We are a state plant-protection service, and our field teams spray paddy and orchards from pickups. We invite tenders for a battery-powered crop-spraying quadcopter.

1. It carries 50 L (50 kg) of spray and can hover with that load for 7.5 minutes on one battery.
2. It weighs 41.6 kg with its battery and an empty tank, the figure in our flight permit.
3. It sprays at least 14 L/min, and the pilot can change the droplet size in flight.
4. It reports the liquid left in the tank during flight, to within 2 L.
5. The filler's mouth is no higher than 800 mm above the ground, as the teams pour from 20 L cans.
6. For transport, one person without tools makes it narrow enough to stand between wheel arches 1,100 mm apart. The motors must not start until everything moved for transport is locked again.
7. The battery has 66.6 V nominal, to suit our chargers, and weighs no more than 18 kg. One person changes it without tools, and no finger can touch a live contact on a battery that is out of the aircraft.
8. It works from 0 to 40 °C in pesticide mist and rain, and is hosed down every day.
9. Our mechanics exchange a motor, its controller or a spray head with hand tools, without cutting or soldering a wire.
10. We need 400 aircraft a year at no more than 14,000 euros each with one battery. Bids that meet the points above are ranked by price.

We check every point on a sample before we accept the first lot. The choice of manufacturing processes and suppliers is the bidder's.

**Design reasoning**

**What 50 litres asks of four rotors**

The permit's 41.6 kg and the liquid make 91.6 kg, or 225 N per rotor. For gusts and for stopping a descent I want well over 1.5 times that, so arms, hinges and frame are sized for a peak of 402 N per rotor. A broken-off flight sets down with a full tank. I take 2 g for that and 5% for growth in mass, about 470 N per foot.

**Large, slow rotors**

Power for a given thrust falls as the rotor grows. With 1,096 mm rotors the motors turn at 2,480 rpm with 11.9 N m for 230 N each. That is 4 × 11.9 × 260 rad/s = 12.4 kW at the shafts and 13.8 kW from the battery at 90% efficiency. Rotors of 900 mm would need about 16.8 kW, or 2.1 kWh in 7.5 minutes. Eighteen 30 Ah cells hold 66.6 V × 30 Ah = 2.0 kWh, and the permit's mass leaves no room for more. The rotor axes stand 1,250 mm apart lengthwise and 1,456 across, so neighbouring discs clear by 154 mm.

A reducer would allow a smaller motor, but it adds oil, seals and wear in a wet machine. I choose direct drive with a 111 by 24 mm stator. One of 22 mm gives 11.9 N m continuously, but the take-off mass that I estimate below asks 12.3. Torque grows with the stator's length, so 24 mm give 11.9 × 24 / 22 = 13.0 N m. Full thrust takes 21 N m of its 25 N m peak. Each controller carries 52 A in hover against its 100 A rating. Two 6002 bearings carry the shaft, and 402 N is small beside their static rating of about 2.8 kN.

**A tank that hangs between the beams**

The tank is 536 mm deep. Standing on the frame it would reach 1,080 mm, far above the filler limit. I hang it through the frame, with its shoulders over the side beams, and the filler's mouth comes to 688 mm.

It rests on four 50 kg load cells, whose sum gives the liquid's weight wherever it lies in the tank; a float's reading would change as the aircraft tilts. The full tank's centre lies 55 mm ahead of the rotors' middle and the battery's 188 mm behind it: 50 × 55 against 14.8 × 188 kg mm, which cancel. With an empty tank the battery moves the centre aft by about 60 mm, and the rear motors work harder.

**Arms that pass each other**

Arms that come off would mean loose plugs and lost screws, so they fold. They are 635 mm long from pin to rotor, but the pins of one side are only about 510 mm apart. On upright pins the front and rear arms would collide. I lean the pins aft by 18 degrees, so that a front arm's motor end sinks by about 180 mm as it folds and a rear arm rises as much. After 119 degrees the atomizers are outermost, about 435 mm from the centre line.

The arm is a 50 by 46 mm carbon tube. Where it leaves its root, 402 N × 0.569 m = 229 N m on 3,480 mm³ gives 66 MPa.

**A lock that the flight controller can see**

The leaning pin has a price: thrust tries to fold the rear arms. The moment about the pin is 402 × 0.635 × sin 18° = 79 N m, and the rotor's torque adds 20. At 59 mm from the pin that asks 1.7 kN of the lock. An over-centre lever pulls a threaded stud to 2 kN. A screwed collar could do this too, but a half-tight one looks shut. Here a sprung catch in the lever's tip hooks a keeper on the tube, and a sensor sees the catch itself. The motors arm only when all four catches are hooked.

**Spray heads in the downwash**

Nozzles on a boom tie droplet size to pressure and so to flow. Spinning discs set it by speed, so I hang one under each rear motor. Flinging 8 L/min off vanes of 35 mm radius at 14,000 rpm takes 0.133 kg/s × 1,466 rad/s × 0.035² = 0.24 N m. Air drag adds about 0.02, and the motor gives 0.3. Two self-priming 8 L/min diaphragm pumps feed them through a flow meter.

**Battery from above**

The side beams block a battery that slides in sideways, so it drops between two rails onto a blind-mating socket, and a slam latch holds it. The bare blades are on the aircraft. The battery's contacts lie deep in slots, and its output is on only while three shorter signal pins touch.

**Wash water, cables and hoses**

Both circuit boards are potted in boxes from which only sealed sockets and, at the rear, two booted terminals stand, so the bays may get wet and have drains. Cables run inside the arm tubes with slack for folding. The spray hoses run outside the rear arms, where a leak shows. The seals of the pumps, their tee, the tank's outlet and the non-return valves are FKM, the caps' gaskets are EPDM sponge, and the tank is HDPE.

**Made for 400 a year and 14,000 euros**

The price rules out a moulded carbon body and laid-up blades.

- All four frame beams are one 26 by 60 mm extrusion in 6061-T6, bonded and screwed to sawn corner blocks. A welded frame would lose its temper at the joints. A second extrusion gives three of the four clamp halves on each arm.
- The hinge parts are milled from 6061; their pins are 42CrMo4.
- The tank is rotomoulded, since a blow mould would not pay. Grooves stiffen its flat walls.
- Covers and trays are moulded in ASA with 2.5 mm walls and draft. Their side holes are drilled in jigs, which saves slides in the moulds.
- The 3,200 blades a year are moulded in PA6-GF30. Their eyes are 12 mm thick and would shrink into voids in one shot, so a core is moulded first and the blade over it. At full speed an eye carries about 4.3 kN. Over its 330 mm² that is 13 MPa on average and three to four times as much beside the hole, before flapping is added.

Motor windings, bearings, controllers, pumps, cells, radars and avionics are bought.

**Assembly and field repair**

The frame comes first, then the landing gear, the electronics bays and pumps, the finished arms, the atomizers, the covers, the tank and the battery. Propellers go on last, after the motors' sense is checked.

Under each controller's lid lie five screw terminals and two plugs. A motor leaves after four lid screws, three terminal screws and four M5 screws; four more free its propeller for the new one. On a rear arm the M5 screws also hold the clamp with the atomizer, which must be propped meanwhile. An atomizer has its own plug and a push-in hose.

**Check against the brief**

1. *Payload and hover:* to be tested. I estimate 96.6 kg at take-off, so each rotor lifts 237 N. That takes 11.9 × 237 / 230 = 12.3 N m of the motors' 13.0 N m continuous. At that thrust 7.5 minutes take about 1.8 of 2.0 kWh, before the spray motors. The tank's estimated 50.5 L leave little margin.
2. *Mass:* missed; I estimate 46.6 kg. The 5.0 kg too many are 16% of all but the battery, and I see no cheap cure: can the permit be raised, with room for what longer skids add?
3. *Spray:* to be tested. The pumps are rated at 16 L/min together, but hoses, valves and jets take some of their pressure. The droplet range is to be tested too.
4. *Liquid left:* to be tested, as the suction hose also pulls on the tank. A vertical acceleration of 0.04 g reads as 2 L, so the flight controller must correct for it.
5. *Filler:* met, 688 of 800 mm; the cap's vent reaches 710.
6. *Transport:* width met, about 870 of 1,100 mm. Folding needs no tools; the hand force on the locks is to be tested. The start interlock covers the arms and is to be tested; it is missed for the blades, which have neither lock nor sensor and are pulled straight by the rotation. They must be fixed in their hubs and the rotors parked lengthwise; their room beside the folded arms has to be worked out, and so has the pickups' bed: motors folded to 0.35 m from the middle and 0.55 m blades make the aircraft about 1.8 m long. One side must be folded at a time, its front arm first, or the aircraft may tip. Longer skids must keep it standing in any order; their length has to be worked out, and they add mass. The parked blades need a strap.
7. *Battery:* voltage, tool-free change and covered contacts met; the mass is met at an estimated 14.8 of 18 kg.
8. *Environment:* to be tested. I estimate that the controllers run 35 K above the air. How much energy the cells give at 0 °C, and how hot they get in a hover at 40 °C, has to be worked out before release.
9. *Repair:* met, as every wire to these parts ends in a screw terminal or a plug.
10. *Price:* not costed. The shared extrusions, rotomoulded tank, moulded blades and jig-drilled covers serve it.

Two more weak spots remain. Blades must be pulled to twice their load and spun warm before release. Some low-voltage plugs fit each other's sockets; no 66.6 V socket accepts them. Labels would still let two motors' throttle leads be swapped, so on each board the right motor's plug has eight ways and the left one's four. Plugs with the same number of ways still need a key each.

The model that follows has neither these keys nor the fixed blades, their strap and the longer skids yet. I hold back its release until blades, skids and plugs are changed, the cells' energy and heat are worked out and the permit is settled.

design.py (build123d, millimetres) builds the pieces and their assembly, and ends with product, the parts list, where each made piece names the folder of its shop programs. Its other words: bodies: what moves as one, the first standing still; joins: how the copies of a body hold; joints: a tree, each at 0 in the pose drawn; flexible: thin and springy; stops: copies that meet at the end of a range; loops: pins that close a linkage; springs: their two ends; cables: drawn only; order: each copy with the way it comes from, and how far; show: about six seconds of the product at work; carries: the load of its use; yearly: how many are made in a year; spec: the ratings, loads, sizes and flows of such a product; drives: what moves each axis; tools: tool points with their payload; balances: it walks, flies, swims or balances. Part 1 of 6:

FILE: design.py
"""Four-rotor crop sprayer with a 50 litre tank, folding arms and two rear atomizers. The nose points to -x."""
import math
from collections import defaultdict
from functools import cache

from build123d import *


# ---- Layout
MOTOR_X, MOTOR_Y, ARM_Z = 625, 728, 518  # rotor axes, and the height of the arm tubes
SWEEP = 56  # of an arm from the long axis
ARM_L = 635  # fold pin to rotor axis
LEAN = 18  # the fold pins lean aft, so that the front arms fold under the rear ones
CORNERS = {"front left": (-1, -1), "rear left": (1, -1), "rear right": (1, 1), "front right": (-1, 1)}
PROP_ANGLE = {"front left": -33, "rear left": 31, "rear right": -33, "front right": 34}
BLADE_SWING = {("rear right", 0): 10}
CLEAR = {3: 3.4, 4: 4.5, 5: 5.5, 6: 6.6, 8: 8.4}  # clearance holes
PITCH = {3: 0.5, 4: 0.7, 5: 0.8, 6: 1.0, 8: 1.25}
TAP_DRILL = {3: 2.5, 4: 3.3, 5: 4.2, 6: 5.0, 8: 6.8}
PILOT, PILOT_DEPTH = 2.3, 9  # for 2.9 thread-forming screws
LEAD_IN = 0.4
CORNER_R, RIB_R = 1.25, 0.6  # inside corners of the mouldings: between walls, and at the roots of ribs and bosses
LOCATOR_D, LOCATOR_L, LOCATOR_PLAY = 4, 12, 0.03  # dowels that place the forks and the motors
LOCATOR_SLOT = 5  # the second dowel of a pair stands in a slot this long, which points at the first

# ---- Frame
BEAM_W, BEAM_H = 26, 60
BEAM_WEB, BEAM_FLANGE, RIVET_HOLE, RIVET_HEAD = 1.8, 4.2, 5, 0.8  # the flanges are tapped, the webs take M3 rivet nuts
BEAM_TOP, BEAM_UNDER = ARM_Z + BEAM_H / 2, ARM_Z - BEAM_H / 2
SIDE_Y, SIDE_END = 171, 222  # side beams: centre line and half length
CROSS_X, CROSS_END = 262, 118  # cross beams
TENON_PLAY = 0.2  # a side, filled with epoxy
TENON_W, BLOCK_H = BEAM_W - 2 * (BEAM_WEB + TENON_PLAY), BEAM_H - 2 * (BEAM_FLANGE + TENON_PLAY)
SIDE_TENON, CROSS_TENON = 34, 30
SIDE_SCREWS, CROSS_SCREWS = (195, 214), (95, 110)
BLOCK_FACE = (20, -40)  # the fork's seat, either way from the arm's axis
TRAY_SCREW_Y, STAY_SCREW_Y, DECK_SCREW_Y = 45, 74, 30  # in the cross beams' flanges
CLIP_W, CLIP_T, CLIP_R, CLIP_GAP = 22, 1.9, 2, 12.5
CLIP_X, RADIO_X, RADIO_SCREW, SIDE_FITTING_Z = 130, -135, 13, 532
RIVET_X = (RADIO_X - RADIO_SCREW, RADIO_X + RADIO_SCREW, CLIP_X)
LEAD_EXIT_X, LEAD_HOLE = -164, 9  # thin leads run inside the side beams
BEAM_VENT_X = 22

# ---- Landing gear
LEG_D, LEG_WALL, LEG_BEND = 25.4, 2.1, 56
LEG_X, LEG_Y, LEG_BORE, LEG_BOSS = 272, 137, 25.7, 18  # the socket in the corner block
LEG_STOP_Z, LEG_STOP_D, LEG_STOP_L, LEG_LEAD_IN = 21.5, 4, 36, 1  # a pin across the socket stops the leg
SLEEVE_D, SLEEVE_BORE, SLEEVE_L = 38, 24.2, 62  # no longer than the straight between two bends
SPLAY_Z, TRACK = 440, 380  # the legs splay from this height to the feet
SKID = [(LEG_X, SPLAY_Z), (323, 168), (305, SLEEVE_D / 2), (163, SLEEVE_D / 2), (98, 122)]  # x and z of the bends of one half
SLEEVE_X, SKID_DRAIN_X = 224.5, 189
CROSSBAR_Z, CROSSBAR_D, CROSSBAR_WALL, CROSSBAR_HOLE_Y = 256, 19.05, 1.6, (-72, -30, 30, 72)
TERRAIN_SCREW_Y = CROSSBAR_HOLE_Y[1:3]
CRUSH_D, CRUSH_L = 8, 20  # sleeves through the crossbars take the bolts' load
LEG_SLEEVE_D, LEG_SLEEVE_WALL, LEG_SLEEVE_L, LEG_SLEEVE_HOLE, SADDLE_SEAT = 7.938, 1.2, 27.5, 8.2, 3  # and through the legs
SADDLE_SHOULDER, SADDLE_SPIGOT = 17, 14  # from the leg's axis to the crossbar's end, and into it

# ---- Arm hinge: x along the arm, y to the side that it folds to, z along the pin
PIN_Y, PIN_D, KNUCKLE_R = 18, 10, 11  # at peak thrust the fold pin bends with 260 MPa, the stud's pins with 250
PIN_PLAY, PIN_WASHER_T = 0.04, 3
FORK_BACK, FORK_FACE, FORK_H, FORK_GAP = -27, -15, 70, 54.1
FORK_Y = (-30, 16)
# M8 class 10.9, zinc flake, drawn up to 14 kN: peak thrust asks 6.5 kN of the worst one and three times the hover moment 10, so the seat never opens
FORK_SCREWS = [(y, s * z) for y, z in ((8, 16), (-13, 14)) for s in (1, -1)]
FORK_DOWELS = [(-20, 0), (6, 0)]
ANCHOR, ANCHOR_R, ANCHOR_W, ANCHOR_SLOT = (-8, -41), 8.5, 17, 7.5  # the stud's pin in the fork
FORK_SINK, FORK_SINK_D, SINK_D = 4.6, 14.5, 11  # counterbores
ROOT_H, ROOT_GAP, ROOT_D, SLEEVE_END_D = 52, 29, 59, 57
WASHER_T, WASHER_BEVEL = 1, 0.6  # bonded to the root, which then enters the fork with 0.1 of play
ROOT_FLANGE, ROOT_FLOOR, ROOT_END, ROOT_BOLT = (13, 20), 23, 66, 52
ROOT_CABLE_D, ROOT_SPOT = 34, 26.8
HEEL = (-29, -20)  # bears on the fork when the arm is open
LEVER_PIVOT, EAR_R, EAR_GAP, EAR_W, EAR_FILLET, EAR_CHAMFER = (30, -41), 8, 23.6, 36, 6.5, 4
LEVER_W, LEVER_SLOT, LEVER_R, LEVER_CRANK, LEVER_L = 23, 9, 7, 60, 112
LEVER_BUSH_D, LEVER_BUSH_L, LEVER_REST = 8, 6, 3.5  # the face that lies on the keeper, from the pivot
PAST_CENTRE, DOWEL_D, DOWEL_PLAY, DOWEL_PRESS = 2.5, 6, 0.03, 0.03
LEVER_PIN = (LEVER_PIVOT[0] + LEVER_CRANK, LEVER_PIVOT[1] + PAST_CENTRE)
STUD_SPAN = math.dist(ANCHOR, LEVER_PIN)
STUD_SLANT = math.degrees(math.atan2(LEVER_PIN[1] - ANCHOR[1], LEVER_PIN[0] - ANCHOR[0]))
STUD_D, STUD_HEX, STUD_THREAD, STUD_OVER, STUD_FINE = 5, 6.35, (15, 22), 5.5, 0.5  # the threaded ends at the anchor and at the lever
# The safety catch in the lever's tip hooks into a keeper on the tube, where a sensor sees its nose
KEEPER_FACE, KEEPER_T, KEEPER_WALL, KEEPER_LUG, KEEPER_LIP, KEEPER_GROOVE = 115, 9.53, 3, 11, 3, (3, 7)
CATCH_PIVOT, CATCH_T, CATCH_SLOT, CATCH_FLOOR, CATCH_SWING, CATCH_PIN_L = (84, -2), 6.35, 6.8, -4.7, 20, 20  # from the lever's pivot; the floor from the catch's
CATCH_BITE, CATCH_PLAY = 2.5, 0.4
COIL_X, COIL_SEATS, COIL_D, COIL_WIRE, COIL_FREE, COIL_POCKET = 9, (-6.2, 3.8), 4.4, 0.5, 13, 4.6  # its spring, from the catch's pivot
SENSOR_Y, SENSOR_D, SENSOR_PITCH, SENSOR_L = -31.5, 5, 0.5, 18
TUBE_D, TUBE_WALL, TUBE_END = 50, 2, 56  # the tube runs on past the rotor axis
BOND = 0.1

# ---- Motor and controller: x along the arm from the rotor axis, z up from the tube's axis
SEAT_Z, SLIT, CLAMP_W, CLAMP_EAR, CLAMP_FOOT, CLAMP_WALL = 30, 2, 76, 7, 46, 3.5
CLAMP_SCREW_Y, MOTOR_SCREW_X, CLAMP_THREAD = 32, 20, 6.5
MOTOR_SADDLE = (-40, TUBE_END)
MOTOR_DOWELS, MOTOR_DOWEL_Z = [(-28, 0), (28, 0)], 21.5  # through the saddle, into the tube and the motor: they set the direction of thrust
ESC_SADDLE, ESC_CLAMP_X = (-178, -112), (-168, -122)
ESC_X, ESC_W, ESC_TOP, ESC_WALL, ESC_FLOOR, ESC_LID = (-178, -62), 58, 53, 2.5, 3, 3
FIN_X, FINS, FIN_PITCH, FIN_T, FIN_H, FIN_NOTCH = -134, 12, 5, 1.5, 7, (-72, 18.5)  # the lid is the heat sink
ESC_FRONT, ESC_NOTCH_W, NOTCH_GRIP = 5, 28, 0.2  # the phase wires drop into a notch in the front wall with their seal
ESC_FIX, ESC_SINK_D = [(x, y) for x in (-158, -120) for y in (-18, 18)], 6.8
ESC_LID_SCREWS = [(x, y) for x in (-173, -67) for y in (-24, 24)]
ESC_CABLE_X, ESC_CABLE_D, DRAIN_D = -164, 20, 12  # the lugs and plugs pass these holes
ESC_MODULE, ESC_PLAY, HEAT_PAD_T, HEAT_PAD_SET = (-152, -89), 0.3, 1, 0.7  # the power stage between its two terminal bays
TERMINAL_Z, TERMINAL_THREAD, PHASE_X, SUPPLY_X, SUPPLY_Y = 41.2, 7, -84, -161, (4.3, 18)  # M4 terminals; the supply's wires and screws
RING_W, RING_T, RING_BARREL, RING_REACH = 8, 1, (7, 7), 7  # ring lugs: across and long, and from the screw to the barrel
ARM_PLUG, ARM_PLUG_Y, ARM_PLUG_Z, PLUG_GRIP = (8, 8, 6), (-4.5, 4.5), 48.5, 0.04  # signal and lamp; the plugs' sealing lips grip
STATUS_X, STATUS_R, STATUS_HOLE = -156, 22, 12
PHASE_Y, PHASE_Z, PHASE_WIRE, POWER_D = (-9, 0, 9), TERMINAL_Z + RING_T - RING_BARREL[0] / 2, 5, 5.6
MOTOR_D, BASE_FLOOR, BASE_RIM, BASE_WALL = 120, 34, 42.5, 2.5
STATOR_D, STATOR_BORE, STATOR_Z, COIL = 111, 80, (46, 70), 2.5
SLOTS, POLES, AIR_GAP, MAGNET_T = 36, 42, 0.4, 2.5
SEAT_RING, SEAT_STEP = 65.4, 86  # inside the stator's seat, and its shoulder
TOWER_D, BEARING_D, BEARING_BORE, BEARING_W, BEARING_Z = 46, 32, 15, 9, (35, 54)  # 6002 bearings
TOWER_TOP = BEARING_Z[1] + BEARING_W
BEARING_LIP, RETAINER_T, RETAINER_PCD = 27, 1.9, 39
WAVE_D, WAVE_T, WAVE_H, BEARING_FLOAT = (26.4, 31.6), 0.4, 1.6, 0.2  # a wave washer preloads the pair; the lower outer ring slides
GROOVE_D, GROOVE_W = 14.3, 1.1  # for a DIN 471 circlip 15 x 1
SHAFT_SEAT, SHAFT_HEAD, SHAFT_HEAD_Z = 19, 22, (79, 85)
BEARING_PRESS, SHAFT_PRESS = 0.01, 0.05
RING_Z = (44, 77)
YOKE_BORE = STATOR_D + 2 * (AIR_GAP + MAGNET_T)
BELL_Z, BELL_HUB_D, BELL_HUB_Z, BELL_BOSS_D, MOTOR_TOP = (73.5, 80.1), 28, 68, 54, 82
COVER_SCREWS, COVER_PCD = 8, 107
WINDOW_R, WINDOW_D, VENT_W, VENT_FLOOR = 40, 22, 20, 77.6
RETAINER_THREAD, MOTOR_THREAD, LID_THREAD, HEAD_THREAD, PIN_THREAD, PHASE_SLOT = 7.5, 10, 7, 8.5, 15, 26
LAMP_L, LAMP_WALL = 17, 2

# ---- Propeller
PIVOT_X, HUB_T, HUB_END_R, HUB_PCD, HUB_SCREW_ANGLE = 44, 13, 17, 40, 60
HUB_POST, HUB_POST_R, HUB_SINK, HUB_SINK_D, HUB_PILOT = (46, 24), 4, 5.8, 9.5, 3.5
BUSH_D, BLADE_WASHER_D, BLADE_WASHER_T, SPRING_ROOM = 12, 32, 1, 1  # a disc spring presses the PTFE washers through one of steel
STRAP_W, STRAP_T, STRAP_RELIEF = 24, 6.35, (58, 10, 1.2)
BLADE_ROOT_R, BLADE_ROOT_T = 20, 12  # eye and shank are solid; they carry 2.5 kN in hover and 4.3 kN at full speed
BUSH_L = BLADE_ROOT_T + 3 * BLADE_WASHER_T + SPRING_ROOM
# distance from the rotor axis, leading edge, trailing edge, thickness, pitch, height of the quarter chord, thickness of the edges, camber in % of the chord
# Pitch and camber are those that give the thrust; sections 10 to 12% thick keep a warm, moist blade far from divergence
BLADE = [(52, 16, -16, 11.4, 0, 0, 7, 0), (70, 17, -19, 11, 3, 0.5, 4.5, 0), (90, 20, -26, 10.2, 12, 1, 1.6, 0), (112, 22, -34, 9.2, 19, 2, 1, 0), (138, 23, -39, 8.2, 21, 3, 1, 0),
         (180, 25, -37, 6.9, 20, 3, 1, 3), (240, 26, -32, 6.6, 16.5, 3, 1, 5), (300, 26, -28, 6.5, 14, 3, 1, 6), (360, 26, -22, 6, 12, 2, 1, 6),
         (420, 25, -17, 5.2, 10, 1, 1, 6), (470, 23, -13, 4.3, 8.5, 0, 1, 6), (515, 18, -11, 3.3, 7.5, -2, 1, 6), (548, 13, -9, 2.4, 7, -4, 1, 6)]
BLADE_FOLD, PARK_ANGLE = (-109.5, 112.6), 10  # back and forward to the stop on the hub; folded blades point so far outward of their arm
# The thick root is moulded in two shots of one nylon, which fuse to a solid section without voids
CORE_LEAD, CORE_TRAIL, CORE_SKIN = 0.14, (0.86, 0.8, 0.68, 0.62, 0.56, 0.48), 0.3  # shares of the chord in the first sections, and of the thickness on each side
CORE_EYE_D, CORE_EYE_T, CORE_HUB_D, CORE_PIP, CORE_PIP_D = 30, 5, 19, (122, 6), 2.5

# ---- Atomizer, in the motor's frame
STALK_D, STALK_WALL, STALK_X, STALK_Z = 28.575, 1.2, (8, 72), (-SEAT_Z, -193)
PLATE_D, PLATE_T, PLATE_PCD = 52, 3.04, 47
PLATE_HOLES = [(PLATE_PCD / 2 * math.cos(math.radians(a)), PLATE_PCD / 2 * math.sin(math.radians(a))) for a in (50, 130, 230, 310)]
STALK_SLANT = math.degrees(math.atan2(STALK_X[1] - STALK_X[0], STALK_Z[0] - STALK_Z[1] - 2 * PLATE_T))
HEAD_L, HEAD_D, HEAD_BORE, HEAD_FLOOR, HEAD_COLLAR = 48, 49, 40.1, 3, 12
HEAD_GROOVES, HEAD_GROOVE_W, HEAD_FIN_T, HEAD_ROOT_D = 9, 2, 1.5, 43  # cooling fins in the downwash
SPINNER_D, SPINNER_L, SPINNER_PCD, SPINNER_SHAFT, SPINNER_FLAT = 40, 44, 22, 6, 2.4  # the disc's motor, bedded in heat-conducting paste
DISC_PLUG_D, DISC_PLUG_L, DISC_SOCKET = 11, 16, (8, 6)  # on top of it
SHROUD_D, SHROUD_TOP_D, SHROUD_H, SHROUD_WALL, FEED_R, FEED_ANGLE = 90, 84, 17, 2.5, 33, 45
DISC_D, DISC_T, DISC_DROP, DISC_HUB_D, DISC_HUB_H, VANES, VANE_L = 72, 2, 22, 11, 10, 24, 13
FITTING_D, FITTING_PITCH, FITTING_H, FEED_BOSS = 9.73, 0.907, 30, 10  # G1/8 non-return valve, which keeps the tank from draining
GALLERY, GALLERY_RIB, FEED_BOSS_D, FEED_BORE, FEED_NOTCH = (34, 42), 1.8, 14.5, 8, (6, 3.2)  # leads the liquid round the disc's hub
JETS, JET_D, FEED_PLATE_T = 12, 1.8, 1.21

# ---- Tank. A facet is a point on it with the bearing and the elevation of its outward normal; each has its mirror image in y.
TANK_WALL, TANK_EDGE, TANK_TOP, TANK_SHOULDER, TANK_HALF, TANK_REAR = 3.7, 9, 664, BEAM_TOP + 2, 154.5, 124
TANK_UPPER = [((0, 0, TANK_TOP), 0, 90), ((0, 0, TANK_SHOULDER), 0, -90), ((0, 184, 600), 90, 0), ((0, 164, TANK_TOP), 90, 45),
              ((-247, 0, 570), 180, 0), ((-135, 0, TANK_TOP), 180, 68), ((-214, 0, 632), 180, 38),
              ((-160, 184, 570), 135, 0), ((TANK_REAR + 3, 0, 600), 0, 0), ((110, 0, TANK_TOP), 0, 45), ((86, 184, 600), 40, 0)]
KEEL_Z, TANK_FRONT = 128, -243
TANK_LOWER = [((0, 0, 585), 0, 90), ((0, TANK_HALF, 400), 90, 0), ((TANK_FRONT, 0, 400), 180, 0), ((TANK_REAR, 0, 400), 0, 0),
              ((-186, TANK_HALF, 400), 135, 0), ((106, TANK_HALF, 400), 40, 0),
              ((0, TANK_HALF, 266), 90, -37), ((106, TANK_HALF, 316), 40, -24), ((TANK_FRONT, 0, 228), 180, -18), ((TANK_REAR, 0, 190), 0, -13), ((0, 0, KEEL_Z), 0, -90)]
# Grooves: from and to across, from and to in height, depth, corner radius. The waist keeps the sides 9.5 from the beams; the rear wall stands 10 from the battery
GROOVE_SLOPE = 38
SIDE_GROOVES = [((-178, -98), (306, 468), 6, 24), ((46, 80), (KEEL_Z, 468), 6, 4)]
WAIST = ((-290, 170), (474, BEAM_TOP - 2), 6, 4)
REAR_GROOVES = [((-200, 200), (z - 25, z + 25), 14, 4) for z in (290, 380, 470)]  # stiffen the wall that faces the battery
CELL_RECESS, CELL_H = (-102, 32), 20
SHOE_L, SHOE_W, SHOE_H = 124, 22, 11  # welded into the recess
CELL_MIDDLE, CELL_SPAN, CELL_SCREWS, CELL_END, CELL_FOOT = sum(CELL_RECESS) / 2, 102, (23, 34), 41, 4  # the load cells; screws and lead from the stud
CELL_STUD, CELL_STUD_PLAY, SHOE_SCREW_Z = 8, 0.2, CELL_H - SHOE_H / 2
FILLER, FILLER_D, FILLER_H = (-65, -106), 100, 24
PORT, PORT_D, PORT_H = (-63, 86), 48, 18
OUTLET = (-150, 0)  # takes the same neck as the port
NECK_RIM, CAP_WALL, VENT_HOLE = 7, 3, 10
SCREEN_SEAT = (90, 1.4)  # the strainer hangs in a counterbore, inside the gasket's land
PORT_MOUTH = (40, 2)  # a counterbore leaves the gasket a narrow land
GASKET_T, GASKET_BORE, GASKET_GRIP = {FILLER_D: 9, PORT_D: 7}, {FILLER_D: 80, PORT_D: 32}, 0.8  # closed-cell sponge, larger than the cap's bore
GASKET_SET = {FILLER_D: 6.6, PORT_D: 5}
NECK_FLANGE, NECK_STEP = 2.5, 8  # the necks are welded in
NECK_PITCH, NECK_RELIEF = {FILLER_D: 3, PORT_D: 2}, {FILLER_D: 6, PORT_D: 4}  # M100 x 3 and M48 x 2
NECK_CORE, CAP_CORE = ({d: d - depth * pitch for d, pitch in NECK_PITCH.items()} for depth in (1.35, 1.15))
RUN_OUT = {d: 1.5 * pitch for d, pitch in NECK_PITCH.items()}
FILLER_CAP_D, FILLER_SKIRT, FILLER_RIBS, VENT_D, VENT_H = 120, 22, 16, 26, 11
PORT_CAP_D, PORT_SKIRT, PORT_RIBS = 62, 15, 12

# ---- Covers
COVER_WALL, COVER_EDGE, COVER_SCREW_Z, NOTCH_X = 2.5, 4, 496, 311
NOSE = [((-328, 166, COVER_SCREW_Z), 90, 2), ((-377, 105, COVER_SCREW_Z), 172, 3), ((-362, 156, COVER_SCREW_Z), 140, 3), ((-382, 0, COVER_SCREW_Z), 180, 3),
        ((-300, 0, 598), 0, 90), ((-300, 60, 598), 90, 77), ((-364, 90, 588), 172, 42), ((-340, 152, 574), 112, 45), ((-227, 0, BEAM_TOP), 0, 3)]
NOSE_SPINE = [((-300, 0, 605), 0, 90), ((-300, 50, 600), 90, 6), ((-389, 0, COVER_SCREW_Z), 180, 4), ((-374, 0, 605), 180, 45), ((-240, 0, 600), 0, 3)]
NOSE_REAR = [((-249, 0, BEAM_TOP), 180, -12), ((-249, 100, BEAM_TOP), 158, -12)]  # follows the tank
NOSE_R, NOSE_EAVES = 1, 572  # its inside corners, and the height from which the roof meets the rear wall
GNSS, GNSS_Z, GNSS_D, GNSS_H = (-279, 135), 602, 21, 44
CAMERA_Z, CAMERA_SCREW, CAMERA_LEADS = 548, 28, 10
TAIL = [((338, 146, COVER_SCREW_Z), 36, 3), ((359, 95, COVER_SCREW_Z), 14, 3), ((300, 166, COVER_SCREW_Z), 90, 2), ((363, 0, COVER_SCREW_Z), 0, 3),
        ((250, 0, 574), 0, 83), ((300, 150, 567), 90, 40), ((330, 135, 563), 36, 42), ((346, 85, 561), 14, 42), ((238, 0, BEAM_TOP), 180, 3)]
TAIL_SPINE = [((250, 0, 579), 0, 83), ((300, 66, 572), 90, 6), ((368, 0, COVER_SCREW_Z), 0, 4), ((353, 0, 566), 0, 42), ((242, 0, 570), 180, 3)]
TAIL_SCREW, TAIL_BEAM_SCREW, TAIL_WELL, TAIL_THREAD = (246, 143), (253, 113), 7.5, 7  # from the top, into the corner blocks and the cross beam
TAIL_SEATS = [(x, j * y, z) for (x, y), z in ((TAIL_SCREW, ARM_Z + BLOCK_H / 2), (TAIL_BEAM_SCREW, BEAM_TOP)) for j in (-1, 1)]
TRAY_WALL, TRAY_FLOOR, TRAY_TAB, LUG = 2.5, 466, 104, (12, 4.5, 14)
INSERT_HOLE, LUG_GAP = 4, 0.05  # M3 heat-set inserts in the lugs
TUB = {-1: [(281, 96), (313, 120), (346, 120), (362, 70)], 1: [(281, 99), (312, 112), (336, 112), (352, 66)]}  # floor of the nose and the tail tray
BOARD_X, BOARD_L, BOARD_W, BOARD_T, BOARD_Z = 315, 158, 56, 1.6, 476
BOARD_R, BOARD_TOP = 3, BOARD_Z + BOARD_T
# Each board is potted in a box of its own, and only sealed sockets stand out of the resin
BOX_WALL, BOX_GAP, BOX_Z, BOX_DRAFT, BOX_LEDGES = 1.8, 1, (471.7, 486), 1, (-60, -20, 20, 60)
BOX_SCREWS, BOX_EAR_W = [(x, y) for x in (-19, 16) for y in (-86.5, 86.5)], 8
BOX_SEAT = BOX_Z[1] - BOX_WALL
PARTS_X, PARTS_H, FRONT_RESIN = {-1: (-12, 12), 1: (1.5, 12.5)}, 3.2, 4.5  # the strip that the small parts take on each board
ROUND_SOCKETS, ROUND_PINS = {"round 3": 3, "round 4": 4}, 5  # for 66.6 V, so that no lead of a lower voltage fits: their poles, and the circle that these stand on
SOCKET_BODY, SOCKET_BODY_H = {2: (8.1, 7), 3: (8.4, 9), 4: (8.4, 11), 6: (12.8, 9.8), 8: (12.5, 11.8),  # JST JWPF, IPX7, by the number of ways
                              **dict.fromkeys(ROUND_SOCKETS, (DISC_PLUG_D, DISC_PLUG_D))}, 15
BAR_X, BAR_W, BAR_T, BAR_L, POWER_Y = (-5, -21), 11, 4.76, 150, (-62, -36, 36, 62)
POST_D, POST_H, POST_THREAD, BUS_POST_Y, POTTING = 11, 11, 9.5, (-14, 14), 2.5  # M6 terminals on the bars
LUG_W, LUG_T, LUG_REACH, LUG_H, MAIN_D, BOOT_WALL, BOOT_GRIP = 13, 2.5, 14, 13, 10, 1.2, 0.35
RADAR_X, RADAR_SCREW_Y = 322, 26
SUPPORT_X, SUPPORT_HALF, SUPPORT_T, SUPPORT_R = (251, 273.5, 345), (82, 42), 3.04, 3.2  # a Z of sheet under each tray
GROMMET, GROMMET_HOLE, GROMMET_BORE = (323, 99), 14, 10  # in the trays' floors
TRAY_DRAIN, TRAY_DRAIN_D = (306, 95), 4
COVER_GATE_W, GATE_POCKET, SPRUE_D, SPRUE_ROOM = 9, (13, 4.5, 1), 6, 12  # the gates' stubs lie free: a cover's in a pocket of its tray, a tray's in a hole of its support
SHEET_T, SHEET_R = 2.28, 2.5
DECK_X, DECK_W, DECK_SLOT_X, MODULE_X, MODULE_Y = (-355, -254), 200, -285, -324, 66  # avionics deck
DECK_T, DAMPER, DAMPER_H, DAMPERS = 3.42, 12, 6, [(x, y) for x in (-15, 15) for y in (-27, 27)]  # the deck rings above the blades' beat, the pads below it
# sockets on the two boards: x and y on the board, and kind. The right motors' have eight ways, so that their leads can't be swapped with the left ones'
REAR_SOCKETS = {"link": (20, -14, 8), "supply": (20, 3, 6), "obstacle radar": (20, -31, 4), "terrain radar": (20, 31, 4), "battery": (20, 18, 3),
                **{f"{side} {kind}": (20, j * y, ways) for side, j in (("left", -1), ("right", 1)) for kind, y, ways in (("lock", 71, 3), ("motor", 58.5, 4), ("atomizer", 45, "round 3"))}, "right motor": (20, 58.5, 8)}
FRONT_SOCKETS = {"power module": (-20, -68, "round 4"), "backup module": (-20, -54, 2), "supply": (-20, -41, 6), "weighing": (-20, -25, 4), "flight controller": (-20, -8, 8), "throttle": (-20, 8, 8),
                 "link": (-20, 40, 8), "receiver": (-20, 66, 4), "flow meter": (20, 29, 4), "liquid sensor": (20, -29, 3), "obstacle radar": (20, 13, 4), "camera": (20, -13, 4),
                 **{f"{side} {kind}": (20, j * y, ways) for side, j in (("left", 1), ("right", -1)) for kind, y, ways in (("lock", 71, 3), ("motor", 57, 4), ("pump", 43, "round 3"))}, "right motor": (20, -57, 8)}

# ---- Pumps
HOSE_CLIP, HOSE_CLIP_W = (-300, 25, -35), 8  # where a clip holds the hose beside a rear arm
SUCTION_D, DELIVERY_D, HOSE_D, HOSE_IN = 16, 10, 8, 14  # hoses, and how far they go into their sockets
BRACKET_TOP, BRACKET_W, GUARD_W, GUARD_L, GUARD_ANGLE, GUARD_BAR = 412, 188, 124, 112, 35, 20
BRACKET_FLANGE, BRACKET_LIP, STAY_X, STAY_TAB, STAY_NECK = 18, (160, 18), (27, 45), 30, 10  # a lip stiffens its top, and its flanges rise as stays to the cross beam
PUMP_Z, PUMP_OFF, PUMP_D, PUMP_Y, PUMP_FEET, METER_Z, METER_SCREW = 322, 30, 52, (26, 116), (52, 80), 385, 26

# ---- Battery
PACK_X, PACK_L, PACK_W, PACK_Z, PACK_WALL, PACK_R = 188, 108, 220, (264, BEAM_TOP + 4), 2.6, 7
CHANNEL_W, CHANNEL_DEPTH, CHANNEL_SLOPE, PACK_THREAD, PACK_PLATE_T = 48, 9, 2, 11, 3.04
PACK_SCREWS = [(i * (PACK_L / 2 - 7.5), j * (PACK_W / 2 - 7.5)) for i in (-1, 1) for j in (-1, 1)]
FLANGE_EAR, CELL_WINDOW = (45, 128), (47, 92)  # half sizes: the ears lie on the rails
SEAL_T, SEAL_SET, LID_FOOT = 1.5, 1, 8  # the lid's feet set the squeeze of its gasket
FLANGE_TOP = PACK_Z[1] + PACK_PLATE_T
LID_Z = FLANGE_TOP + SEAL_SET
LID_H, LID_WALL, HOOD_X, HOOD_W, HOOD_H, HOOD_R, HOOD_RIBS = 34, 2.5, (20, 108), 98, 21, 12, (74, 82, 90)
HANDLE_X, HANDLE_W, HANDLE_L, HANDLE_H, HANDLE_Z, HANDLE_SCREW = 19, 22.225, 144, 12.7, 48, 62
HANDLE_R, HANDLE_THREAD, GRIP_X, GRIP_W, GRIP_FLOOR = 4, 8.5, (-24, 44), 104, 10
POST_X, POST_Y, POST_PAD, PANEL_X, BEZEL_H, BUMPER_Z = 15, 83, (28, 6, 1), -37, 2, 14
# Foam between the cells and at the ends takes their swelling: 26 mm as fitted, of which 5% of growth takes 8.4 and 10% 16.8
CELLS, STACK_H, FOAM_T, FOAM_SET, SPACER_T, SPACER_SET, PACK_BOSS = 18, 283, 3, 2.5, 1.5, 1.25, 10
LINER_T, LINER_PLAY, TAB_H = 1, 0.5, 4  # the stack goes in with play, which heat-conducting gel then fills; the board that joins the tabs
STACK_L, STACK_W = PACK_L - 2 * (PACK_WALL + LINER_T + LINER_PLAY), PACK_W - 2 * (PACK_WALL + CHANNEL_DEPTH + FOAM_SET)
END_PLATE_T, MANAGER_X = 1.5, -36
CELL_PITCH = (STACK_W - 2 * END_PLATE_T + SPACER_SET) / CELLS
RELIEF, RELIEF_D, RELIEF_PITCH = (-33, 78), 20, 1.5  # the pressure relief valve in the lid
SOCKET_X, SOCKET_SPAN, SOCKET_W, SOCKET_H, SOCKET_FOOT, SOCKET_SEAL_T = 270, (-14, 17), 76, 7, 4, 2  # the rails carry the battery, so its plug stops short
BLADES_Y, BLADE_IN, SIGNAL_PINS = (-18, -9, 0, 9, 18), 12, [(9, y) for y in (25, 29, 33)]  # contacts
RAIL_L, RAIL_SCREWS, RAIL_BOX, RAIL_DEPTH, RAIL_WALL, RAIL_PLAY = 94, (PACK_X - 24, PACK_X + 24), 68, 56, 3.2, 0.4
RAMP_H, RAMP_ANGLE, RAIL_DRAFT = 12, 25, 0.6  # the ramps find a battery that is 5 off
RAIL_R = RAIL_WALL / 2  # its inside corners; the beam's edge is rounder
BOW_ROOM = 0.6  # more play at the channels' floors, which bow 0.5 when the cells have swollen
LATCH_Y, LATCH_THROW, LATCH_PLAY, LATCH_FOOT, LATCH_SCREWS = FLANGE_EAR[1] + 1, 5, 0.3, 2, [(-18, 18), (18, 18)]

UP, DOWN = (Align.CENTER, Align.CENTER, Align.MIN), (Align.CENTER, Align.CENTER, Align.MAX)
X, Y, Z = Vector(1, 0, 0), Vector(0, 1, 0), Vector(0, 0, 1)


def direction(bearing, elevation=0):
    a, e = math.radians(bearing), math.radians(elevation)
    return Vector(math.cos(a) * math.cos(e), math.sin(a) * math.cos(e), math.sin(e))


def at(point, way=(0, 0, 1)):
    """A place whose z points along way."""
    return Plane(point, z_dir=way).location


def around(diameter, count, start=0):
    return [tuple(direction(start + 360 * k / count) * diameter / 2)[:2] for k in range(count)]


def lifted(points, z, way=1):
    return [at((x, y, z), (0, 0, way)) for x, y in points]


def drill(places, d, depth):
    with Locations(*places):
        Cylinder(d / 2, depth, align=DOWN, mode=Mode.SUBTRACT)


def tap(places, d, depth):
    """Blind threads, drilled three pitches deeper."""
    drill(places, d, depth)
    drill(places, TAP_DRILL[d], depth + 3 * PITCH[d])


def lead_in(places, d, size=LEAD_IN):
    """A chamfer on a hole's mouth."""
    with Locations(*places):
        Cone(d / 2 - 0.1, d / 2 + size, size + 0.1, align=DOWN, mode=Mode.SUBTRACT)


def locator_slot(mouth, depth):
    """The room for a pair's second dowel, along x of its mouth."""
    with BuildPart() as slot:
        with BuildSketch(mouth):
            SlotOverall(LOCATOR_SLOT, LOCATOR_D + LOCATOR_PLAY)
        extrude(amount=-depth)
    return slot.part


def blend(body, r, room=False, where=lambda p: True):
    """Rounds the inside corners of a moulding, from 40 degrees: the hollow edges of its outside, or the proud edges of the room in it, which is open below."""
    sides, corners, rim = {}, [], body.vertices().sort_by(Axis.Z)[0].Z + 0.1
    for face in body.faces():
        for edge in face.edges():
            middle = edge @ 0.5
            if middle.Z > rim and where(middle):
                normal = face.normal_at(middle)
                other = sides.setdefault(edge, normal)
                if normal.get_angle(other) > 40 and (normal.cross(other).dot(edge % 0.5) > 0) == bool(room):
                    corners.append(edge)
    fillet(corners, r)


def slab(x, y, z, mode=Mode.ADD):
    with Locations((sum(x) / 2, sum(y) / 2, sum(z) / 2)):
        Box(abs(x[1] - x[0]), abs(y[1] - y[0]), abs(z[1] - z[0]), mode=mode)


def post(d, z0, z1, mode=Mode.ADD):
    with Locations((0, 0, (z0 + z1) / 2)):
        Cylinder(d / 2, abs(z1 - z0), mode=mode)


def both(half):
    return (-half, half)


def rounded(points):
    """A face from corners (x, y) or (x, y, radius)."""
    with BuildSketch() as outline:
        area = sum(a[0] * b[1] - a[1] * b[0] for a, b in zip(points, points[1:] + points[:1]))
        Polygon(*[p[:2] for p in points[::1 if area > 0 else -1]], align=None)
        for x, y, r in (p for p in points if len(p) == 3):
            fillet(outline.vertices().sort_by_distance((x, y, 0))[0], r)
    return outline.sketch


def turned(profile):
    """A solid of revolution about z from (diameter, z) corners."""
    with BuildPart() as body:
        with BuildSketch(Plane.XZ):
            add(rounded([(p[0] / 2, *p[1:]) for p in profile]))
        revolve(axis=Axis.Z)
    return body.part


def faceted(facets, inset=0.0, edge=0.0):
    """A convex body inside its facets, each moved in by inset, with rounded edges."""
    with BuildPart() as body:
        slab(both(500), both(300), (50, 800))
        for (x, y, z), bearing, elevation in facets:
            for side in (1, -1) if y else (1,):
                split(bisect_by=Plane((x, side * y, z), z_dir=direction(side * bearing, elevation)).offset(-inset), keep=Keep.BOTTOM)
        if edge > inset:
            fillet(body.edges(), edge - inset)
    return body.part


def drafted(x, y, z, r, inset=0.0, edge=0.0, draft=1.5):
    """A block with round corners that narrows from z[0] to z[1]; with inset, the room inside it, open at z[0]."""
    way = 1 if z[1] > z[0] else -1
    with BuildPart() as body:
        with BuildSketch(Plane((sum(x) / 2, sum(y) / 2, z[0]), x_dir=(1, 0, 0), z_dir=(0, 0, way))):
            RectangleRounded(x[1] - x[0] - 2 * inset, y[1] - y[0] - 2 * inset, r - inset)
        extrude(amount=abs(z[1] - z[0]) - inset, taper=draft)
        if edge > inset:
            fillet(body.faces().sort_by(Axis.Z)[-1 if way > 0 else 0].edges(), edge - inset)
    return body.part


def cone(d, z0, z1, draft=1.0):
    """A round boss or core pin, d across at z1, that widens toward z0."""
    wide = d + 2 * abs(z1 - z0) * math.tan(math.radians(draft))
    return turned([(0, z0), (wide, z0), (d, z1), (0, z1)])


def arm_frame(i, j):
    return Plane((i * MOTOR_X, j * MOTOR_Y, ARM_Z), x_dir=(i * direction(SWEEP).X, j * direction(SWEEP).Y, 0), z_dir=(0, 0, 1))


def hinge_frame(i, j):
    arm = arm_frame(i, j)
    level = Vector(-i * direction(SWEEP).Y, j * direction(SWEEP).X, 0)
    across = level * math.cos(math.radians(LEAN)) + Vector(0, 0, i * math.sin(math.radians(LEAN)))
    return Plane(arm.origin - arm.x_dir * ARM_L, x_dir=arm.x_dir, z_dir=arm.x_dir.cross(across))


def splay(z):
    """How far a skid lies from the middle at that height."""
    return LEG_Y + (TRACK / 2 - LEG_Y) * (SPLAY_Z - z) / (SPLAY_Z - SLEEVE_D / 2)


LEG_TOP, LEG_KNEE = (Vector(x, splay(z), z) for x, z in SKID[:2])
LEG_JOINT = LEG_TOP + (LEG_KNEE - LEG_TOP) * ((SPLAY_Z - CROSSBAR_Z) / (SPLAY_Z - LEG_KNEE.Z))  # where a crossbar meets a leg
LEG_WAY = (LEG_TOP - LEG_KNEE).normalized()
BRACKET_X = -LEG_JOINT.X + CRUSH_L / 2  # the pump bracket's front face
PUMP_X = BRACKET_X - PUMP_OFF


# ======== Frame
def beam_section():
    with BuildSketch() as section:
        RectangleRounded(BEAM_W, BEAM_H, 2)
        RectangleRounded(BEAM_W - 2 * BEAM_WEB, BEAM_H - 2 * BEAM_FLANGE, 0.4, mode=Mode.SUBTRACT)
    return section.sketch


def side_beam_holes():
    """The plain holes by their size, and the M4 threads."""
    web = lambda xs, z: [at((x, BEAM_W / 2, z - ARM_Z), (0, 1, 0)) for x in xs]
    plain = {CLEAR[5]: web([s * x for x in SIDE_SCREWS for s in (-1, 1)], ARM_Z), RIVET_HOLE: web(RIVET_X, SIDE_FITTING_Z) + web([BEAM_VENT_X], ARM_Z),
             LEAD_HOLE: web([RADIO_X], SIDE_FITTING_Z) + lifted([(CELL_MIDDLE, 0)], BEAM_H / 2),
             GROMMET_HOLE: lifted([(LEAD_EXIT_X, 0)], -BEAM_H / 2, -1)}
    return plain, lifted([(CELL_MIDDLE + i * (CELL_SPAN / 2 - x), 0) for x in CELL_SCREWS for i in (-1, 1)] + [(x, 0) for x in RAIL_SCREWS], BEAM_H / 2)


def make_side_beam_right():
    with BuildPart() as beam:
        with BuildSketch(Plane.YZ):
            add(beam_section())
        extrude(amount=SIDE_END, both=True)
        plain, threads = side_beam_holes()
        for d, places in {**plain, 4: threads}.items():
            drill(places, d, BEAM_FLANGE + 1)
    return beam.part


def make_side_beam_left():
    with BuildPart() as beam:
        add(make_side_beam_right())
        mirror(about=Plane.XZ, mode=Mode.REPLACE)
    return beam.part


CROSS_HOLES = [at((BEAM_W / 2, s * y, 0), (1, 0, 0)) for y in CROSS_SCREWS for s in (-1, 1)]
TRAY_SCREWS = [(CROSS_X, y) for y in (*both(TRAY_SCREW_Y), *both(STAY_SCREW_Y))]
CROSS_THREADS = lifted([(0, y) for y in both(DECK_SCREW_Y)], BEAM_H / 2) + lifted([(0, y) for _, y in TRAY_SCREWS], -BEAM_H / 2, -1)
CROSS_COVER_THREADS = lifted([(TAIL_BEAM_SCREW[0] - CROSS_X, y) for y in both(TAIL_BEAM_SCREW[1])], BEAM_H / 2)


def make_cross_beam():
    with BuildPart() as beam:
        with BuildSketch(Plane.XZ):
            add(beam_section())
        extrude(amount=CROSS_END, both=True)
        drill(CROSS_HOLES, CLEAR[5], BEAM_FLANGE + 1)
        drill(CROSS_THREADS, 4, BEAM_FLANGE + 1)
        drill(CROSS_COVER_THREADS, 3, BEAM_FLANGE + 0.1)
    return beam.part


BLOCK_ORIGIN = Vector(CROSS_X, SIDE_Y, ARM_Z)


def block_section():
    """The corner block's extrusion: two tenons, the fork's seat and the leg's socket."""
    hinge = hinge_frame(1, 1)
    seat = [hinge.origin + hinge.x_dir * FORK_BACK + direction(SWEEP + 90) * t - BLOCK_ORIGIN for t in BLOCK_FACE]
    x, y, w, t = SIDE_END - CROSS_X, CROSS_END - SIDE_Y, BEAM_W / 2, TENON_W / 2
    leg = (LEG_X - CROSS_X, LEG_Y - SIDE_Y)
    with BuildSketch() as section:
        add(rounded([(x, w), (seat[0].X, seat[0].Y, 2), (seat[1].X, seat[1].Y, 2), (leg[0] + LEG_BOSS, leg[1] + 10), (leg[0] + LEG_BOSS, y, 16), (t, y),
                     (t, y - CROSS_TENON, 1), (-t, y - CROSS_TENON, 1), (-t, y), (-w, y), (-w, y + 10, 3), (x + 3, -w, 1), (x, -w), (x, -t),
                     (x - SIDE_TENON, -t, 1), (x - SIDE_TENON, t, 1), (x, t)]))
        with Locations(leg):
            Circle(LEG_BORE / 2, mode=Mode.SUBTRACT)
    return section.sketch


SEAT_THREADS = [at(hinge_frame(1, 1).from_local_coords((FORK_BACK, y, z)) - BLOCK_ORIGIN, hinge_frame(1, 1).x_dir) for y, z in FORK_SCREWS]
TENON_THREADS = [at((x - CROSS_X, TENON_W / 2, 0), (0, 1, 0)) for x in SIDE_SCREWS] + [at((TENON_W / 2, y - SIDE_Y, 0), (1, 0, 0)) for y in CROSS_SCREWS]
SEAT_DOWELS = [at(hinge_frame(1, 1).from_local_coords((FORK_BACK, y, z)) - BLOCK_ORIGIN, hinge_frame(1, 1).x_dir) for y, z in FORK_DOWELS]
LEG_SCREW = [at((LEG_X + LEG_BOSS - CROSS_X, LEG_Y - SIDE_Y, 0), (1, 0, 0))]
LEG_STOPS = [at((LEG_X + LEG_BOSS - CROSS_X, LEG_Y - SIDE_Y, z), (1, 0, 0)) for z in both(LEG_STOP_Z)]  # the front blocks lie upside down
LEG_MOUTHS = [at((LEG_X - CROSS_X, LEG_Y - SIDE_Y, way * BLOCK_H / 2), (0, 0, way)) for way in (1, -1)]
TIP_ROOM = lifted([(RAIL_SCREWS[1] - CROSS_X, 0)], BLOCK_H / 2)  # for a battery rail's screw
COVER_THREAD = lifted([(TAIL_SCREW[0] - CROSS_X, TAIL_SCREW[1] - SIDE_Y)], BLOCK_H / 2)
SEAT_DEPTH, TENON_DEPTH, LEG_SCREW_DEPTH = 19.5, 14, LEG_BOSS + LEG_X - CROSS_X + BEAM_W / 2


def make_corner_block_right():
    with BuildPart() as block:
        extrude(block_section(), BLOCK_H / 2, dir=(0, 0, 1), both=True)
        tap(SEAT_THREADS, 8, SEAT_DEPTH)
        tap(TENON_THREADS, 5, TENON_DEPTH)
        tap(COVER_THREAD, 3, TAIL_THREAD)
        drill(TIP_ROOM, CLEAR[5], 3)
        drill(LEG_SCREW, CLEAR[5], LEG_BOSS)
        drill(LEG_SCREW, 5, LEG_SCREW_DEPTH + 2)
        drill(SEAT_DOWELS, LOCATOR_D - DOWEL_PRESS, LOCATOR_L / 2 + 1)
        drill(LEG_STOPS, LEG_STOP_D, LEG_STOP_L + 1)
        lead_in(LEG_MOUTHS, LEG_BORE, LEG_LEAD_IN)
    return block.part


def make_corner_block_left():
    with BuildPart() as block:
        add(make_corner_block_right())
        mirror(about=Plane.XZ, mode=Mode.REPLACE)
    return block.part


def clip_section():
    """Lies on the side beam's outer face and holds the cables under it."""
    top, low = BEAM_H / 2 - 3, -BEAM_H / 2 - CLIP_GAP
    return rounded([(0, top), (CLIP_T, top), (CLIP_T, low - CLIP_T, CLIP_R + CLIP_T), (1 - BEAM_W, low - CLIP_T), (1 - BEAM_W, low), (0, low, CLIP_R)])


def make_cable_clip():
    with BuildPart() as clip:
        with BuildSketch(Plane.YZ):
            add(clip_section())
        extrude(amount=CLIP_W / 2, both=True)
        drill([at((0, 3, SIDE_FITTING_Z - ARM_Z), (0, 1, 0))], CLEAR[3], 4)
    return clip.part


# ======== Landing gear
def skid_corners():
    half = [Vector(LEG_X, LEG_Y, ARM_Z + LEG_STOP_Z - LEG_STOP_D / 2)] + [Vector(x, splay(z), z) for x, z in SKID]
    return half + [Vector(-p.X, p.Y, p.Z) for p in reversed(half)]


SKID_HOLES = [([at((s * (LEG_X + LEG_D / 2 + 1), LEG_Y, ARM_Z), (s, 0, 0)) for s in (-1, 1)], 5.2, LEG_D + 3),  # places, diameter, depth
              ([at((s * LEG_JOINT.X, LEG_JOINT.Y + LEG_D / 2 + 1, CROSSBAR_Z), (0, 1, 0)) for s in (-1, 1)], LEG_SLEEVE_HOLE, LEG_D + 3),
              (lifted([(x, TRACK / 2) for x in both(SKID_DRAIN_X)], (SLEEVE_D - LEG_D) / 2 - 1, -1), 3, LEG_WALL + 3)]


def make_skid():
    with BuildPart() as skid:
        with BuildLine() as path:
            corners = skid_corners()
            last = corners[0]
            for a, b, c in zip(corners, corners[1:], corners[2:]):
                into, out = (b - a).normalized(), (c - b).normalized()
                lead = LEG_BEND * math.tan(math.radians(into.get_angle(out) / 2))
                Line(last, b - into * lead)
                last = b + out * lead
                TangentArc(b - into * lead, last, tangent=into)
            Line(last, corners[-1])
        with BuildSketch(Plane(corners[0], z_dir=(0, 0, -1))):
            Circle(LEG_D / 2)
            Circle(LEG_D / 2 - LEG_WALL, mode=Mode.SUBTRACT)
        sweep(path=path.wire())
        chamfer([e for e in skid.edges().filter_by(GeomType.CIRCLE).group_by(Axis.Z)[-1] if e.radius > LEG_D / 2 - 1], 0.5)
        for places, d, depth in SKID_HOLES:
            drill(places, d, depth)
    return skid.part

def make_leg_sleeve():
    with BuildPart() as sleeve:
        Cylinder(LEG_SLEEVE_D / 2, LEG_SLEEVE_L, align=UP)
        Hole(LEG_SLEEVE_D / 2 - LEG_SLEEVE_WALL)
    return sleeve.part


def make_foot_sleeve():
    with BuildPart() as sleeve:
        Cylinder(SLEEVE_D / 2, SLEEVE_L)
        Cylinder(SLEEVE_BORE / 2, SLEEVE_L, mode=Mode.SUBTRACT)  # stretched over the skid
    return sleeve.part


CROSSBAR_END = LEG_JOINT.Y - SADDLE_SHOULDER


def make_crossbar():
    with BuildPart() as bar:
        with BuildSketch(Plane.XZ):
            Circle(CROSSBAR_D / 2)
            Circle(CROSSBAR_D / 2 - CROSSBAR_WALL, mode=Mode.SUBTRACT)
        extrude(amount=CROSSBAR_END, both=True)
        drill([at((CROSSBAR_D, y, 0), (1, 0, 0)) for y in CROSSBAR_HOLE_Y], CRUSH_D - DOWEL_PRESS, 2 * CROSSBAR_D)
    return bar.part


SADDLE_D, SADDLE_H, SADDLE_INSERT = 21, 9, (7, 9.5)
SADDLE_LEAN = math.degrees(math.asin(-LEG_WAY.Y))


def make_crossbar_saddle():
    """Its spigot, along -z, is bonded in the crossbar; the screw draws a flanged insert against its end; the leg lies in its hollow."""
    with BuildPart() as saddle:
        add(turned([(0, 0), (SADDLE_D, 0), (SADDLE_D - 0.3, SADDLE_H), (0, SADDLE_H)]))
        add(cone(CROSSBAR_D - 2 * CROSSBAR_WALL - 0.35, 0, -SADDLE_SPIGOT, 0.55))
        with Locations(at((0, 0, SADDLE_SHOULDER), direction(0, -SADDLE_LEAN))):
            Cylinder(LEG_D / 2, 60, mode=Mode.SUBTRACT)
        add(cone(CLEAR[5], SADDLE_H, -SADDLE_SPIGOT, 0.55), mode=Mode.SUBTRACT)
        add(cone(LEG_SLEEVE_D + 0.4, SADDLE_H, SADDLE_SEAT), mode=Mode.SUBTRACT)
        add(cone(SADDLE_INSERT[0], -SADDLE_SPIGOT, SADDLE_INSERT[1] - SADDLE_SPIGOT, 0.55), mode=Mode.SUBTRACT)
    return saddle.part


# ======== Arm hinge and lock
def tangent(point, centre, r, side):
    """Where a line from point touches the circle."""
    reach = Vector(point) - Vector(centre)
    return Vector(centre) + (reach.normalized() * r).rotate(Axis.Z, side * math.degrees(math.acos(r / reach.length)))


def lobe(points, centre, r):
    """A face through points, closed anticlockwise round a circle."""
    start, end = tangent(points[-1], centre, r, 1), tangent(points[0], centre, r, -1)
    with BuildSketch() as outline:
        with BuildLine():
            Polyline(end, *points, start)
            TangentArc(start, end, tangent=start - Vector(points[-1]))
        make_face()
    return outline.sketch


def fork_lug():
    return lobe([(FORK_BACK, FORK_Y[1]), (FORK_BACK, FORK_Y[0]), (FORK_FACE, FORK_Y[0])], (0, PIN_Y), KNUCKLE_R)


def fork_anchor():
    return lobe([(FORK_FACE, FORK_Y[0]), (FORK_BACK, FORK_Y[0]), (FORK_BACK, ANCHOR[1] + 3)], ANCHOR, ANCHOR_R)


def fold_angle():
    """The root's flank meets the corner of the fork's base."""
    a, b = Vector(FORK_BACK, FORK_Y[1]), tangent((FORK_BACK, FORK_Y[1]), (0, PIN_Y), KNUCKLE_R, -1)
    corner = a + (b - a) * ((FORK_FACE - a.X) / (b.X - a.X)) - Vector(0, PIN_Y)
    return math.degrees(math.atan2(corner.Y, corner.X) - math.asin(KNUCKLE_R / corner.length))


def make_hinge_fork():
    with BuildPart() as fork:
        extrude(fork_lug(), FORK_H / 2, dir=(0, 0, 1), both=True)
        slab((FORK_FACE, 20), both(60), both(FORK_GAP / 2), Mode.SUBTRACT)
        extrude(fork_anchor(), ANCHOR_W / 2, dir=(0, 0, 1), both=True)
        slab((FORK_FACE, 20), (-60, -20), both(ANCHOR_SLOT / 2), Mode.SUBTRACT)
        drill(lifted([(0, PIN_Y), ANCHOR], FORK_H / 2), PIN_D, FORK_H)
        screws = [at((FORK_FACE, y, z), (1, 0, 0)) for y, z in FORK_SCREWS]
        drill(screws, CLEAR[8], 20)
        drill(screws, FORK_SINK_D, FORK_SINK)
        lead_in(lifted([(0, PIN_Y)], FORK_H / 2) + lifted([ANCHOR], ANCHOR_W / 2) + lifted([(0, PIN_Y)], -FORK_H / 2, -1), PIN_D)
        drill([at((FORK_FACE, *FORK_DOWELS[0]), (1, 0, 0))], LOCATOR_D + LOCATOR_PLAY, 20)
        add(locator_slot(Plane((FORK_FACE, *FORK_DOWELS[1]), x_dir=Y, z_dir=X), FORK_FACE - FORK_BACK), mode=Mode.SUBTRACT)
    return fork.part


def root_cheek():
    with BuildSketch() as cheek:
        add(lobe([(FORK_FACE, HEEL[1]), (FORK_FACE, HEEL[0] + 2), (FORK_FACE + 2, HEEL[0]), (ROOT_FLANGE[1], HEEL[0]), (ROOT_FLANGE[1], PIN_Y + KNUCKLE_R)], (0, PIN_Y), KNUCKLE_R))
    return cheek.sketch


def root_collar():
    """Across the arm, in y and z: the sleeve with the lever's two ears."""
    tip = LEVER_PIVOT[1] - EAR_R
    with BuildSketch() as collar:
        Circle(ROOT_D / 2)
        with Locations(*[(tip / 2, s * (EAR_W + EAR_GAP) / 4) for s in (-1, 1)]):
            Rectangle(-tip, (EAR_W - EAR_GAP) / 2)
        fillet(collar.vertices().filter_by_position(Axis.X, tip + 1, -1), EAR_FILLET)
    return collar.sketch


def make_arm_root():
    ear_end, tip = LEVER_PIVOT[0] + EAR_R, LEVER_PIVOT[1] - EAR_R
    with BuildPart() as root:
        with BuildSketch(Plane.YZ.offset(ROOT_FLANGE[1])):
            add(root_collar())
        extrude(amount=ear_end - ROOT_FLANGE[1])
        chamfer([e for e in root.edges().filter_by(Axis.Z) if abs(e.center().Y - tip) < 0.01], EAR_CHAMFER)
        with BuildSketch(Plane.YZ.offset(ear_end)):
            Circle(SLEEVE_END_D / 2)
        extrude(amount=ROOT_END - ear_end)
        extrude(root_cheek(), ROOT_H / 2, dir=(0, 0, 1), both=True)
        slab((FORK_FACE - 1, ROOT_FLANGE[0]), both(40), both(ROOT_GAP / 2), Mode.SUBTRACT)
        with Locations(at((ROOT_END, 0, 0), (1, 0, 0))):
            bore, floor = TUBE_D + 2 * BOND, ROOT_FLOOR - ROOT_END
            add(turned([(0, 0), (bore + 1.2, 0), (bore, -0.6), (bore, floor), (ROOT_CABLE_D, floor), (ROOT_CABLE_D, ROOT_FLANGE[0] - ROOT_END - 1), (0, ROOT_FLANGE[0] - ROOT_END - 1)]), mode=Mode.SUBTRACT)
        drill(lifted([(0, PIN_Y)], ROOT_D), PIN_D, 2 * ROOT_D)
        drill(lifted([LEVER_PIVOT], ROOT_D), DOWEL_D - DOWEL_PRESS, 2 * ROOT_D)
        drill(lifted([(ROOT_BOLT, 0)], ROOT_D), CLEAR[4], 2 * ROOT_D)
        for way in (1, -1):
            drill(lifted([(ROOT_BOLT, 0)], way * ROOT_D, way), SINK_D, ROOT_D - ROOT_SPOT)
            lead_in(lifted([(0, PIN_Y)], way * ROOT_H / 2, way), PIN_D)
    return root.part


PIN_HEAD, PIN_END = (16, 3), 0.5 - FORK_H  # short of the fork, so that its screw draws the ears onto the friction washers


def hinge_pin_profile():
    d, (head, high) = PIN_D - PIN_PLAY, PIN_HEAD
    return [(0, PIN_END), (d - 0.6, PIN_END), (d, PIN_END + 0.3), (d, 0), (head, 0), (head, high - 0.8), (head - 1.6, high), (0, high)]


def make_hinge_pin():
    with BuildPart() as pin:
        add(turned(hinge_pin_profile()))
        tap(lifted([(0, 0)], PIN_END, -1), 6, PIN_THREAD)
        lead_in(lifted([(0, 0)], PIN_END, -1), 5.8)
    return pin.part


def cross_pin_profile(length):
    d, z = PIN_D - PIN_PLAY, length / 2
    return [(0, z), (d - 1, z), (d, z - 0.5), (d, 0.5 - z), (d - 1, -z), (0, -z)]


def cross_pin(length):
    with BuildPart() as pin:
        add(turned(cross_pin_profile(length)))
        drill([at((PIN_D, 0, 0), (1, 0, 0))], STUD_D, 2 * PIN_D)
    return pin.part


def make_anchor_pin():
    return cross_pin(ANCHOR_W)


def make_lever_pin():
    return cross_pin(LEVER_W)


STUD_L = STUD_SPAN + 2 * STUD_OVER


def make_lock_stud():
    """M5 at the anchor, M5 x 0.5 with a nylon locking patch at the lever: a turn of the hexagon takes up 0.3 mm. It is set to pull 2 kN when shut; peak thrust asks 1.7."""
    with BuildPart() as stud:
        with BuildSketch(Plane.XY.offset(STUD_THREAD[0])):
            RegularPolygon(STUD_HEX / 2, 6, major_radius=False)
        extrude(amount=STUD_L - sum(STUD_THREAD))
        add(turned([(0, 0), (STUD_D - 1, 0), (STUD_D, 0.5), (STUD_D, STUD_L - 0.5), (STUD_D - 1, STUD_L), (0, STUD_L)]))
    return stud.part


LEVER_SLOT_END, LEVER_FLOOR = LEVER_CRANK + 14, CATCH_PIVOT[1] + CATCH_FLOOR
LEVER_POCKET = at((CATCH_PIVOT[0] + COIL_X, LEVER_FLOOR, 0), (0, 1, 0))


def lever_outline():
    """About its pivot. It lies on the keeper once the stud has passed dead centre."""
    r, eye, (x, _) = LEVER_R, PAST_CENTRE + PIN_D / 2 + 3, CATCH_PIVOT
    with BuildSketch() as outline:
        add(rounded([(0, -r), (LEVER_CRANK, -r, 40), (x + 12, LEVER_FLOOR - 4.3, 20), (LEVER_L - 2, -18.5, 2), (LEVER_L + 1, -14.5, 2), (x + 15, LEVER_FLOOR - 0.3, 7), (x + 5, LEVER_REST, 5),
                     (LEVER_CRANK + 9.5, LEVER_REST, 4.2), (LEVER_CRANK + 6, eye, 6), (LEVER_CRANK - 10, eye, 10), (LEVER_CRANK - 22, r, 20), (0, r)]))
        Circle(r)
    return outline.sketch


def make_lock_lever():
    with BuildPart() as lever:
        extrude(lever_outline(), LEVER_W / 2, dir=(0, 0, 1), both=True)
        with BuildSketch(Plane.XZ):
            with Locations((LEVER_SLOT_END / 2 - 10, 0)):
                SlotOverall(LEVER_SLOT_END + 20, LEVER_SLOT)
        extrude(amount=30, both=True, mode=Mode.SUBTRACT)
        slab((LEVER_CRANK, LEVER_L), (LEVER_FLOOR, 20), both(CATCH_SLOT / 2), Mode.SUBTRACT)  # for the catch
        drill([LEVER_POCKET], COIL_POCKET, CATCH_FLOOR - COIL_SEATS[0])
        drill(lifted([CATCH_PIVOT], LEVER_W / 2), LOCATOR_D - DOWEL_PRESS, LEVER_W)
        for centre, d in (((0, 0), LEVER_BUSH_D), ((LEVER_CRANK, PAST_CENTRE), PIN_D)):
            drill(lifted([centre], LEVER_W / 2), d, LEVER_W)
            lead_in(lifted([centre], LEVER_W / 2) + lifted([centre], -LEVER_W / 2, -1), d)
    return lever.part


KEEPER_TOP = LEVER_PIVOT[1] + LEVER_REST
CATCH_ORIGIN = Vector(LEVER_PIVOT) + Vector(CATCH_PIVOT)
CATCH_NOTCH = COIL_SEATS[1] - 1.5
